**Background**

Builders of centrifugal pumps need a single-row angular contact ball bearing for shafts that carry radial load together with steady thrust one way. It runs against a second bearing, which takes thrust the other way. The pump supplies lubricant and seals. Fitters handle the bearing loose on a bench, often with oily hands.

**Goals**

- At a standstill, carry 27 kN of radial load, or 27 kN of thrust in its working direction.
- Run at 3,000 rpm under 1.5 kN radial load and 2 kN thrust, with a basic rating life (L10) of at least 20,000 hours.
- Work in oil or grease at up to 120 °C.
- Reach the fitter as one unit that does not come apart in the hand.
- Cost no more than €16 to make.

**Constraints**

- Boundary sizes to ISO 15, series 02: bore 50 mm, outside diameter 90 mm, width 20 mm. Tolerances to ISO 492, Normal class.
- Shaft seat 50 k5, with a shoulder of at least 57 mm diameter. Housing seat 90 H7, with a shoulder opening of at most 83 mm. Fillets at both shoulders are up to 1 mm.
- Another bearing may butt against either side, so nothing between the rings may come within 0.5 mm of the face planes.
- Volume is 20,000 a year, in batches, on lines shared with neighbouring sizes.
- There is no separate mass limit.
- We are a medium-sized bearing works with presswork, milling, drilling, turning, heat treatment, grinding, deburring, washing and assembly. Established suppliers offer bar, tube, forgings, castings, strip, plastic mouldings, rolling elements and packaging.

## Design

**What the pump asks of 20 mm of radial space**

The envelope leaves (90 − 50)/2 = 20 mm for two ring walls and a ball. Three cases size the inside: 27 kN radial load, 27 kN thrust, and long running at 3,000 rpm. Handling is a fourth, because the bearing must hold together before the pump does that for it.

I measure z from the plane of the ball centres. The front is −z. Working thrust pushes the inner ring toward +z, the rear.

**1. Contact angle: 25°**

- At 15°, 27 kN of thrust puts 27/(14 × sin 15°) = 7.5 kN on each ball. At 25° it is 4.6 kN.
- At 40° the thrust is easier, but the ISO 76 radial rating falls to 15.4 × 14 × 12.7² × cos 40° = 26.6 kN, under the target (the standard's factor is 15.4 at that angle). The contacts also start 15° nearer the shoulder edges.

**2. Fourteen balls of 12.7 mm on a 69.8 mm circle**

The static radial rating is 14.9 × 14 × 12.7² × cos 25° = 30.5 kN.

The cage sets the upper limit. With 13.1 mm pockets, its bars are 1.0 mm thick at the bore. A fifteenth ball would leave 0.04 mm. The next inch size up, 13.494 mm, would leave 0.17 mm with the same pocket play. Half-inch balls are also a stock size, which helps the cost.

**3. One high outer shoulder, so that all the balls go in**

With two high outer shoulders, the balls must be fed in with the inner ring pushed to one side. They then fill little more than half the circle, about ten balls. I cut the front shoulder away instead, so the outer ring slides over a full set. The pump's thrust never needs that shoulder.

**4. Grooves that fit the balls closely**

The groove radii are 0.52 of the ball diameter inside (6.604 mm) and 0.53 outside (6.731 mm). The inner raceway curves away from the ball in the rolling direction, so it gets the closer fit. Closer grooves slide more and run hotter; more open ones raise the contact pressure.

Both groove centres lie on the 25° load line. This gives a radial play of 2 × (0.254 + 0.381) × (1 − cos 25°) = 0.119 mm. An error of 0.01 mm in that play moves the contact angle by about 1°, so balls are picked to suit the ground rings.

The dynamic rating is 77.6 × (cos 25°)^0.7 × 14^(2/3) × 12.7^1.8, or about 41 kN. The equivalent load is 0.41 × 1.5 + 0.87 × 2 = 2.36 kN. Life is (41/2.36)³ million turns, about 29,000 hours at 3,000 rpm. The k5 seat is up to 0.025 mm tight, which can take about 2.5° off the contact angle. Even at 20° the load is 0.43 × 1.5 + 1.00 × 2 = 2.65 kN, and the life stays just above 20,000 hours.

**5. Shoulders high enough for the thrust**

Under thrust the contact climbs the groove. The outer shoulder is 77.4 mm in diameter, 2.6 mm above the groove bottom. The inner shoulders are 62.9 mm, 2.9 mm above theirs. The groove edges at these shoulders are blended with R0.2. I estimate that a contact first reaches a blend at about 32 kN of thrust, still to be tested.

The walls under the grooves are 3.5 mm in the inner ring and 3.7 mm in the outer.

**6. A lip that holds the bearing together**

Where the front relief cone meets the outer groove, a lip of 82.33 mm diameter stands inside the 82.45 mm circle round the seated balls. The overlap is 0.12 mm on the diameter, just over the radial play. With less, an inner ring pushed aside or tilted could let the balls over one by one.

That overlap costs something at assembly. Heating the outer ring by 100 K opens the lip by 82.3 × 11.9×10⁻⁶ × 100 = 0.098 mm, which is not enough. Chilling the ball set by 40 K shrinks it by 0.039 mm. Together they leave 0.017 mm to spare.

**7. A brass cage carried by the inner ring**

- A moulded plastic cage would be cheaper, but long service in 120 °C oil ages it. A pressed steel cage needs press tools for each size, on lines that share batches.
- I choose a one-piece ring of cast brass: no rivets, and a softer partner for the steel.
- The outer ring has only one full shoulder, so it cannot guide both cage rims. The inner ring has two. The cage bore is 63.2 mm, with 0.3 mm of play on the lands.
- Pocket play is 0.4 mm, more than the guide play, so the lands centre the cage and not the balls.
- The cage turns at 0.418 of shaft speed. Its bore rubs at π × 62.9 mm × 50 rev/s × 0.582 = 5.8 m/s, so the lands are ground.
- It is 18 mm wide, 1 mm behind each face, and 74.8 mm outside, 1.3 mm clear of the outer shoulder.

**8. Seats and corners**

The inner bore and the outer ring's rear corner have 20° lead-ins, 3.2 mm long, rounded into the face with R1.2. They ease fitting and clear the 1 mm fillets. At the limiting shoulder sizes, each loaded face keeps a contact band about 1.5 mm wide. The outer ring's front corner is only R1, because the relief leaves that face narrow.

**Making 20,000 a year**

- **Rings:** 100Cr6 tube, bought annealed, 92 mm outside by 75 mm bore and 65 by 48. Forgings save chips, but need dies and annealing first; at this volume and cost aim, tube wins.
- **Soft turning:** bore, outside and groove are turned in one chucking, then the ring is parted off and its rear face finished. The grooves must be open to a round insert. Ground surfaces keep 0.15 to 0.2 mm of stock a side.
- **Hardening:** oil quench and temper near 180 °C, to 61 HRC. That temper stays well above the running temperature. The rings have no sharp inside corners, where quenching could start cracks.
- **Grinding:** seats and faces go to mid-tolerance. The outer raceway and lip are ground in one holding, since hundredths decide whether the lip works. Raceways are honed to Ra 0.05.
- **Cage:** turned from centrifugally cast tube, then drilled and reamed on an indexing jig, and tumbled. Plain round pockets need only a drill and a reamer, and the 2.45 mm rims beside them support the cut.
- **Bought:** 14 hardened 100Cr6 balls, grade 16, from one lot.

**Closing the bearing**

1. Wash, demagnetise and gauge the rings; choose the ball lot.
2. Lay down the inner ring and lower the cage over it.
3. Put a ball into each pocket from outside. Hold them with a fixture sleeve and chill the set to −20 °C.
4. Heat the outer ring to 120 °C. Slide it on from the rear, cone first, until it pushes off the sleeve and the lip passes the balls.
5. Let the temperatures even out. Wash, dry, check running and run-out, then oil and wrap.

**Check against the brief**

| Target | Verdict |
| --- | --- |
| Boundary sizes and tolerances | Sizes met: 50 × 90 × 20 mm, with limits of −0.012, −0.015 and −0.12 mm; run-out to be measured on ground rings |
| Shoulders and fillets | Met: loaded faces start 2.0 mm from the seats, past the 1 mm fillets, and keep 1.5 mm bands |
| 27 kN radial | Met by rating: 30.5 kN |
| 27 kN thrust | To be tested; estimated limit 32 kN |
| 20,000 h | Met by calculation: about 29,000 h |
| 3,000 rpm, 120 °C | To be tested; brass cage and 180 °C temper serve it |
| Stays together in the hand | Open; 0.12 mm overlap is only 0.001 mm over the play, so it must grow before the test |
| 0.5 mm behind the faces | Met once set against the second bearing: 1 mm nominal, about 0.7 mm with pocket play and ring tolerance |
| €16 | Not costed; tube, stock balls and a one-piece cage serve it, but material and shop costs must be summed before release |
| 20,000 a year, shared lines | Not shown; machine hours per batch have to be worked out |

Trade-offs and open points:

- The lip needs both heat and cold, and a lip ground 0.02 mm too small will not pass the balls. One ground 0.01 mm too large overlaps them by less than the radial play. That window is too narrow to release: the overlap should grow to about 0.13 mm, with the outer ring heated to 140 °C, which opens the lip by another 0.02 mm.
- Reversed thrust meets only the lip and is not allowed.
- The raceway finish has still to be proved on the grinder.

design.py (build123d, millimetres) builds the pieces and their assembly, and ends with product, the parts list, where each made piece names the folder of its shop programs. Its other words: bodies: what moves as one, the first standing still; joints: a tree, each at 0 in the pose drawn; couples: gears, screws, belts and cables; order: each copy with the way it comes from, and how far; show: about six seconds of the product at work; stands: false if it is held, hung or bolted down; mounted: what a wall, door or bench holds; planet: wheels on a carrier; part_of: the larger machine; yearly: how many are made in a year; spec: the ratings, loads, sizes and flows of such a product.

FILE: design.py
"""Single-row angular contact ball bearing 7210, 25 degrees, with a machined brass cage."""

from math import cos, radians, sin, sqrt, tan

from build123d import *


# Rings and cage are built about Z, with the balls at z = 0. The front (-z) is the outer ring's narrow face.

# Standard faces, ISO 15 series 02: shaft seat 50 k5, housing seat 90 H7
BORE = 50
OUTSIDE = 90
WIDTH = 20
BORE_TOL, OUTSIDE_TOL, WIDTH_TOL = 0.012, 0.015, 0.12  # ISO 492 Normal, all under size

# Corners, ISO 582: a lead-in cone that is rounded into the face
LEAD_LENGTH = 3.2
LEAD_ANGLE = 20
CORNER_R = 1.2
NARROW_CORNER_R = 1

# Ball set
BALL_D = 12.7  # 1/2 inch, ISO 3290
BALLS = 14
PITCH_D = 69.8
FIRST_BALL = 82  # degrees from +x toward the top
CONTACT_ANGLE = 25
GROOVE_EDGE_R = 0.2  # blends each raceway into its shoulders

# Inner ring
INNER_SHOULDER_D = 62.9  # two ground lands that guide the cage
INNER_GROOVE_R = 0.52 * BALL_D  # as ISO 76 rates it
SHOULDER_CHAMFER = 0.7

# Outer ring
OUTER_SHOULDER_D = 77.4  # its edge is broken like the inner ring's
OUTER_GROOVE_R = 0.53 * BALL_D  # as ISO 76 rates it
MOUTH_D = 83.5
MOUTH_CHAMFER = 0.5
LIP_OVERLAP = 0.12  # on the diameter, no less than the radial play, so that the balls can't walk over it

# Cage
GUIDE_PLAY = 0.3  # on the diameter, between the cage and the inner ring's lands
CAGE_BORE = INNER_SHOULDER_D + GUIDE_PLAY
CAGE_OUTSIDE = 74.8
CAGE_WIDTH = 18  # set back from both faces
CAGE_CHAMFER = 0.2
POCKET_D = 13.1  # plain reamed pockets, with more play than the guide


def on_load_line(distance):
    """(radius, z) of the point so far from a ball's centre toward its contact with the outer ring."""
    return PITCH_D / 2 + distance * cos(radians(CONTACT_ANGLE)), distance * sin(radians(CONTACT_ANGLE))


# Each groove's centre lies on the load line, so the ball touches both raceways at the contact angle.
INNER_GROOVE_AT = on_load_line(INNER_GROOVE_R - BALL_D / 2)
OUTER_GROOVE_AT = on_load_line(BALL_D / 2 - OUTER_GROOVE_R)

# The lip is where the relief meets the outer groove, just inside the circle round the seated balls.
BALL_SET_D = 2 * (INNER_GROOVE_AT[0] - INNER_GROOVE_R + BALL_D)
LIP_D = BALL_SET_D - LIP_OVERLAP
LIP_Z = OUTER_GROOVE_AT[1] - sqrt(OUTER_GROOVE_R**2 - (LIP_D / 2 - OUTER_GROOVE_AT[0]) ** 2)
LEAD_DEPTH = LEAD_LENGTH * tan(radians(LEAD_ANGLE))

# Turns for one turn of the inner ring: the cage, and a ball in its pocket
CAGE_RATIO = (1 - BALL_D * cos(radians(CONTACT_ANGLE)) / PITCH_D) / 2
BALL_RATIO = CAGE_RATIO * 2 * on_load_line(BALL_D / 2)[0] / BALL_D

# Static radial load rating in newtons, ISO 76
STATIC_RATING = round(14.9 * BALLS * BALL_D**2 * cos(radians(CONTACT_ANGLE)), -2)


def corner_at(sketch, radius, z):
    """The corner of a ring's section that lies at this radius and z."""
    return sketch.vertices().sort_by_distance((radius, z))[0]


def make_outer_ring():
    outside, face = OUTSIDE / 2, WIDTH / 2
    with BuildPart() as ring:
        with BuildSketch(Plane.XZ) as section:
            # Relief cone and lip at the front, high shoulder at the rear
            Polygon(
                (MOUTH_D / 2, -face),
                (outside, -face),
                (outside, face - LEAD_LENGTH),
                (outside - LEAD_DEPTH, face),
                (OUTER_SHOULDER_D / 2, face),
                (OUTER_SHOULDER_D / 2, LIP_Z),
                (LIP_D / 2, LIP_Z),
                align=None,
            )
            with Locations(OUTER_GROOVE_AT):
                Circle(OUTER_GROOVE_R, mode=Mode.SUBTRACT)
            fillet(corner_at(section, OUTER_SHOULDER_D / 2, BALL_D / 2), GROOVE_EDGE_R)
            fillet(corner_at(section, outside - LEAD_DEPTH, face), CORNER_R)
            fillet(corner_at(section, outside, -face), NARROW_CORNER_R)
            chamfer(corner_at(section, MOUTH_D / 2, -face), MOUTH_CHAMFER)
            chamfer(corner_at(section, OUTER_SHOULDER_D / 2, face), SHOULDER_CHAMFER)
        revolve(axis=Axis.Z)
    return ring.part


def make_inner_ring():
    bore, shoulder, face = BORE / 2, INNER_SHOULDER_D / 2, WIDTH / 2
    with BuildPart() as ring:
        with BuildSketch(Plane.XZ) as section:
            Polygon(
                (bore + LEAD_DEPTH, -face),
                (shoulder, -face),
                (shoulder, face),
                (bore + LEAD_DEPTH, face),
                (bore, face - LEAD_LENGTH),
                (bore, LEAD_LENGTH - face),
                align=None,
            )
            with Locations(INNER_GROOVE_AT):
                Circle(INNER_GROOVE_R, mode=Mode.SUBTRACT)
            for side in (-1, 1):
                fillet(corner_at(section, shoulder, side * BALL_D / 2), GROOVE_EDGE_R)
                fillet(corner_at(section, bore + LEAD_DEPTH, side * face), CORNER_R)
                chamfer(corner_at(section, shoulder, side * face), SHOULDER_CHAMFER)
        revolve(axis=Axis.Z)
    return ring.part


def make_cage():
    with BuildPart() as cage:
        with BuildSketch():
            Circle(CAGE_OUTSIDE / 2)
            Circle(CAGE_BORE / 2, mode=Mode.SUBTRACT)
        extrude(amount=CAGE_WIDTH / 2, both=True)
        chamfer(cage.edges().filter_by(GeomType.CIRCLE), CAGE_CHAMFER)
        # Radial pockets, right through the wall
        with PolarLocations(PITCH_D / 2, BALLS):
            Cylinder(POCKET_D / 2, BALL_D, rotation=(0, 90, 0), mode=Mode.SUBTRACT)
    return cage.part


def make_ball():
    with BuildPart() as ball:
        Sphere(BALL_D / 2)
    return ball.part


# The bearing is placed upright, with its axis level and its front toward -y.
CENTRE = (0, 0, OUTSIDE / 2)
AXIS = (0, 1, 0)
UPRIGHT = Location(CENTRE, (-90, 0, -FIRST_BALL))
# At each ball, x points out through its pocket.
POCKETS = [UPRIGHT * place for place in PolarLocations(PITCH_D / 2, BALLS)]

if __name__ == "__main__":
    ball = make_ball()
    assembly = Compound(children=[
        UPRIGHT * make_outer_ring(),  # Outer ring-1
        UPRIGHT * make_inner_ring(),  # Inner ring-1
        UPRIGHT * make_cage(),  # Cage-1
        *[pocket * ball for pocket in POCKETS],  # Ball
    ])

NUMBERED = list(enumerate(POCKETS, 1))

product = {
    "name": "Angular contact ball bearing 7210, 25 degrees, brass cage",
    "yearly": 20000,
    "part_of": "centrifugal pump",  # one of its uses; the pump gives it lubricant, seals and an opposed bearing
    "pieces": {
        # Both rings: spheroidise-annealed tube, hardened to 61 HRC and ground, with raceways honed to Ra 0.05
        "Outer ring": {"folder": "outer_ring", "material": "bearing steel 100Cr6", "finish": "ground steel"},
        "Inner ring": {"folder": "inner_ring", "material": "bearing steel 100Cr6", "finish": "ground steel"},
        "Cage": {"folder": "cage", "material": "brass CC754S", "finish": "brass"},
        "Ball": {"bought": f"BALL {BALL_D}"},  # hardened 100Cr6, grade 16, from one lot picked to suit the rings
    },
    "bodies": {
        "outer ring": ["Outer ring-1"],
        "inner ring": ["Inner ring-1"],
        "cage": ["Cage-1"],
        **{f"ball {n}": [f"Ball-{n}"] for n, _ in NUMBERED},
    },
    "joints": [
        # Until an opposed bearing is set against it, the inner ring can also float 0.7 mm forward, as far as the lip
        {"name": "shaft", "type": "hinge", "on": "outer ring", "moves": "inner ring", "at": CENTRE, "axis": AXIS},
        # The cage's bore rides on the inner ring's two lands, and lags behind them.
        {"name": "orbit", "type": "hinge", "on": "inner ring", "moves": "cage", "at": CENTRE, "axis": AXIS},
        # A ball is free in its pocket; under load it spins about this axis, square to its load line
        *[{"name": f"spin {n}", "type": "hinge", "on": "cage", "moves": f"ball {n}", "at": pocket.position,
           "axis": (pocket * Rot(Y=-CONTACT_ANGLE)).z_axis.direction} for n, pocket in NUMBERED],
    ],
    "couples": [
        # All the balls roll on both rings and push the cage round; one of them is named
        {"follows": "orbit", "drive": "shaft", "ratio": CAGE_RATIO - 1, "between": ["Ball-1", "Inner ring-1"], "friction": True, "planet": True},
        *[{"follows": f"spin {n}", "drive": "shaft", "ratio": -BALL_RATIO, "between": [f"Ball-{n}", "Inner ring-1"], "friction": True, "planet": True} for n, _ in NUMBERED],
    ],
    "order": [
        {"put": ["Inner ring-1"]},
        {"put": ["Cage-1"], "from": [0, -1, 0], "travel": 30},
        # The fixture's sleeve keeps the balls in their pockets until the outer ring pushes it off.
        *[{"put": [f"Ball-{n}"], "from": pocket.x_axis.direction, "travel": 20} for n, pocket in NUMBERED],
        {"put": ["Outer ring-1"], "from": AXIS, "travel": 30},
    ],
    "show": [{"move": {"shaft": 720}, "seconds": 6, "steady": True}],
    # Loose, it can be stood on its outside and would roll; in use, a housing holds the outer ring all round.
    "stands": False,
    "mounted": ["Outer ring-1"],
    "spec": {
        "size": [OUTSIDE, WIDTH, OUTSIDE],
        "grams": 500,
        # Radial and thrust, each at a standstill; under either, the balls' contacts stay wholly inside the grooves' edges.
        "loads": [{"on": "Inner ring-1", "newtons": STATIC_RATING, "way": [0, 0, -1]},
                  {"on": "Inner ring-1", "newtons": STATIC_RATING, "way": AXIS}],
    },
}
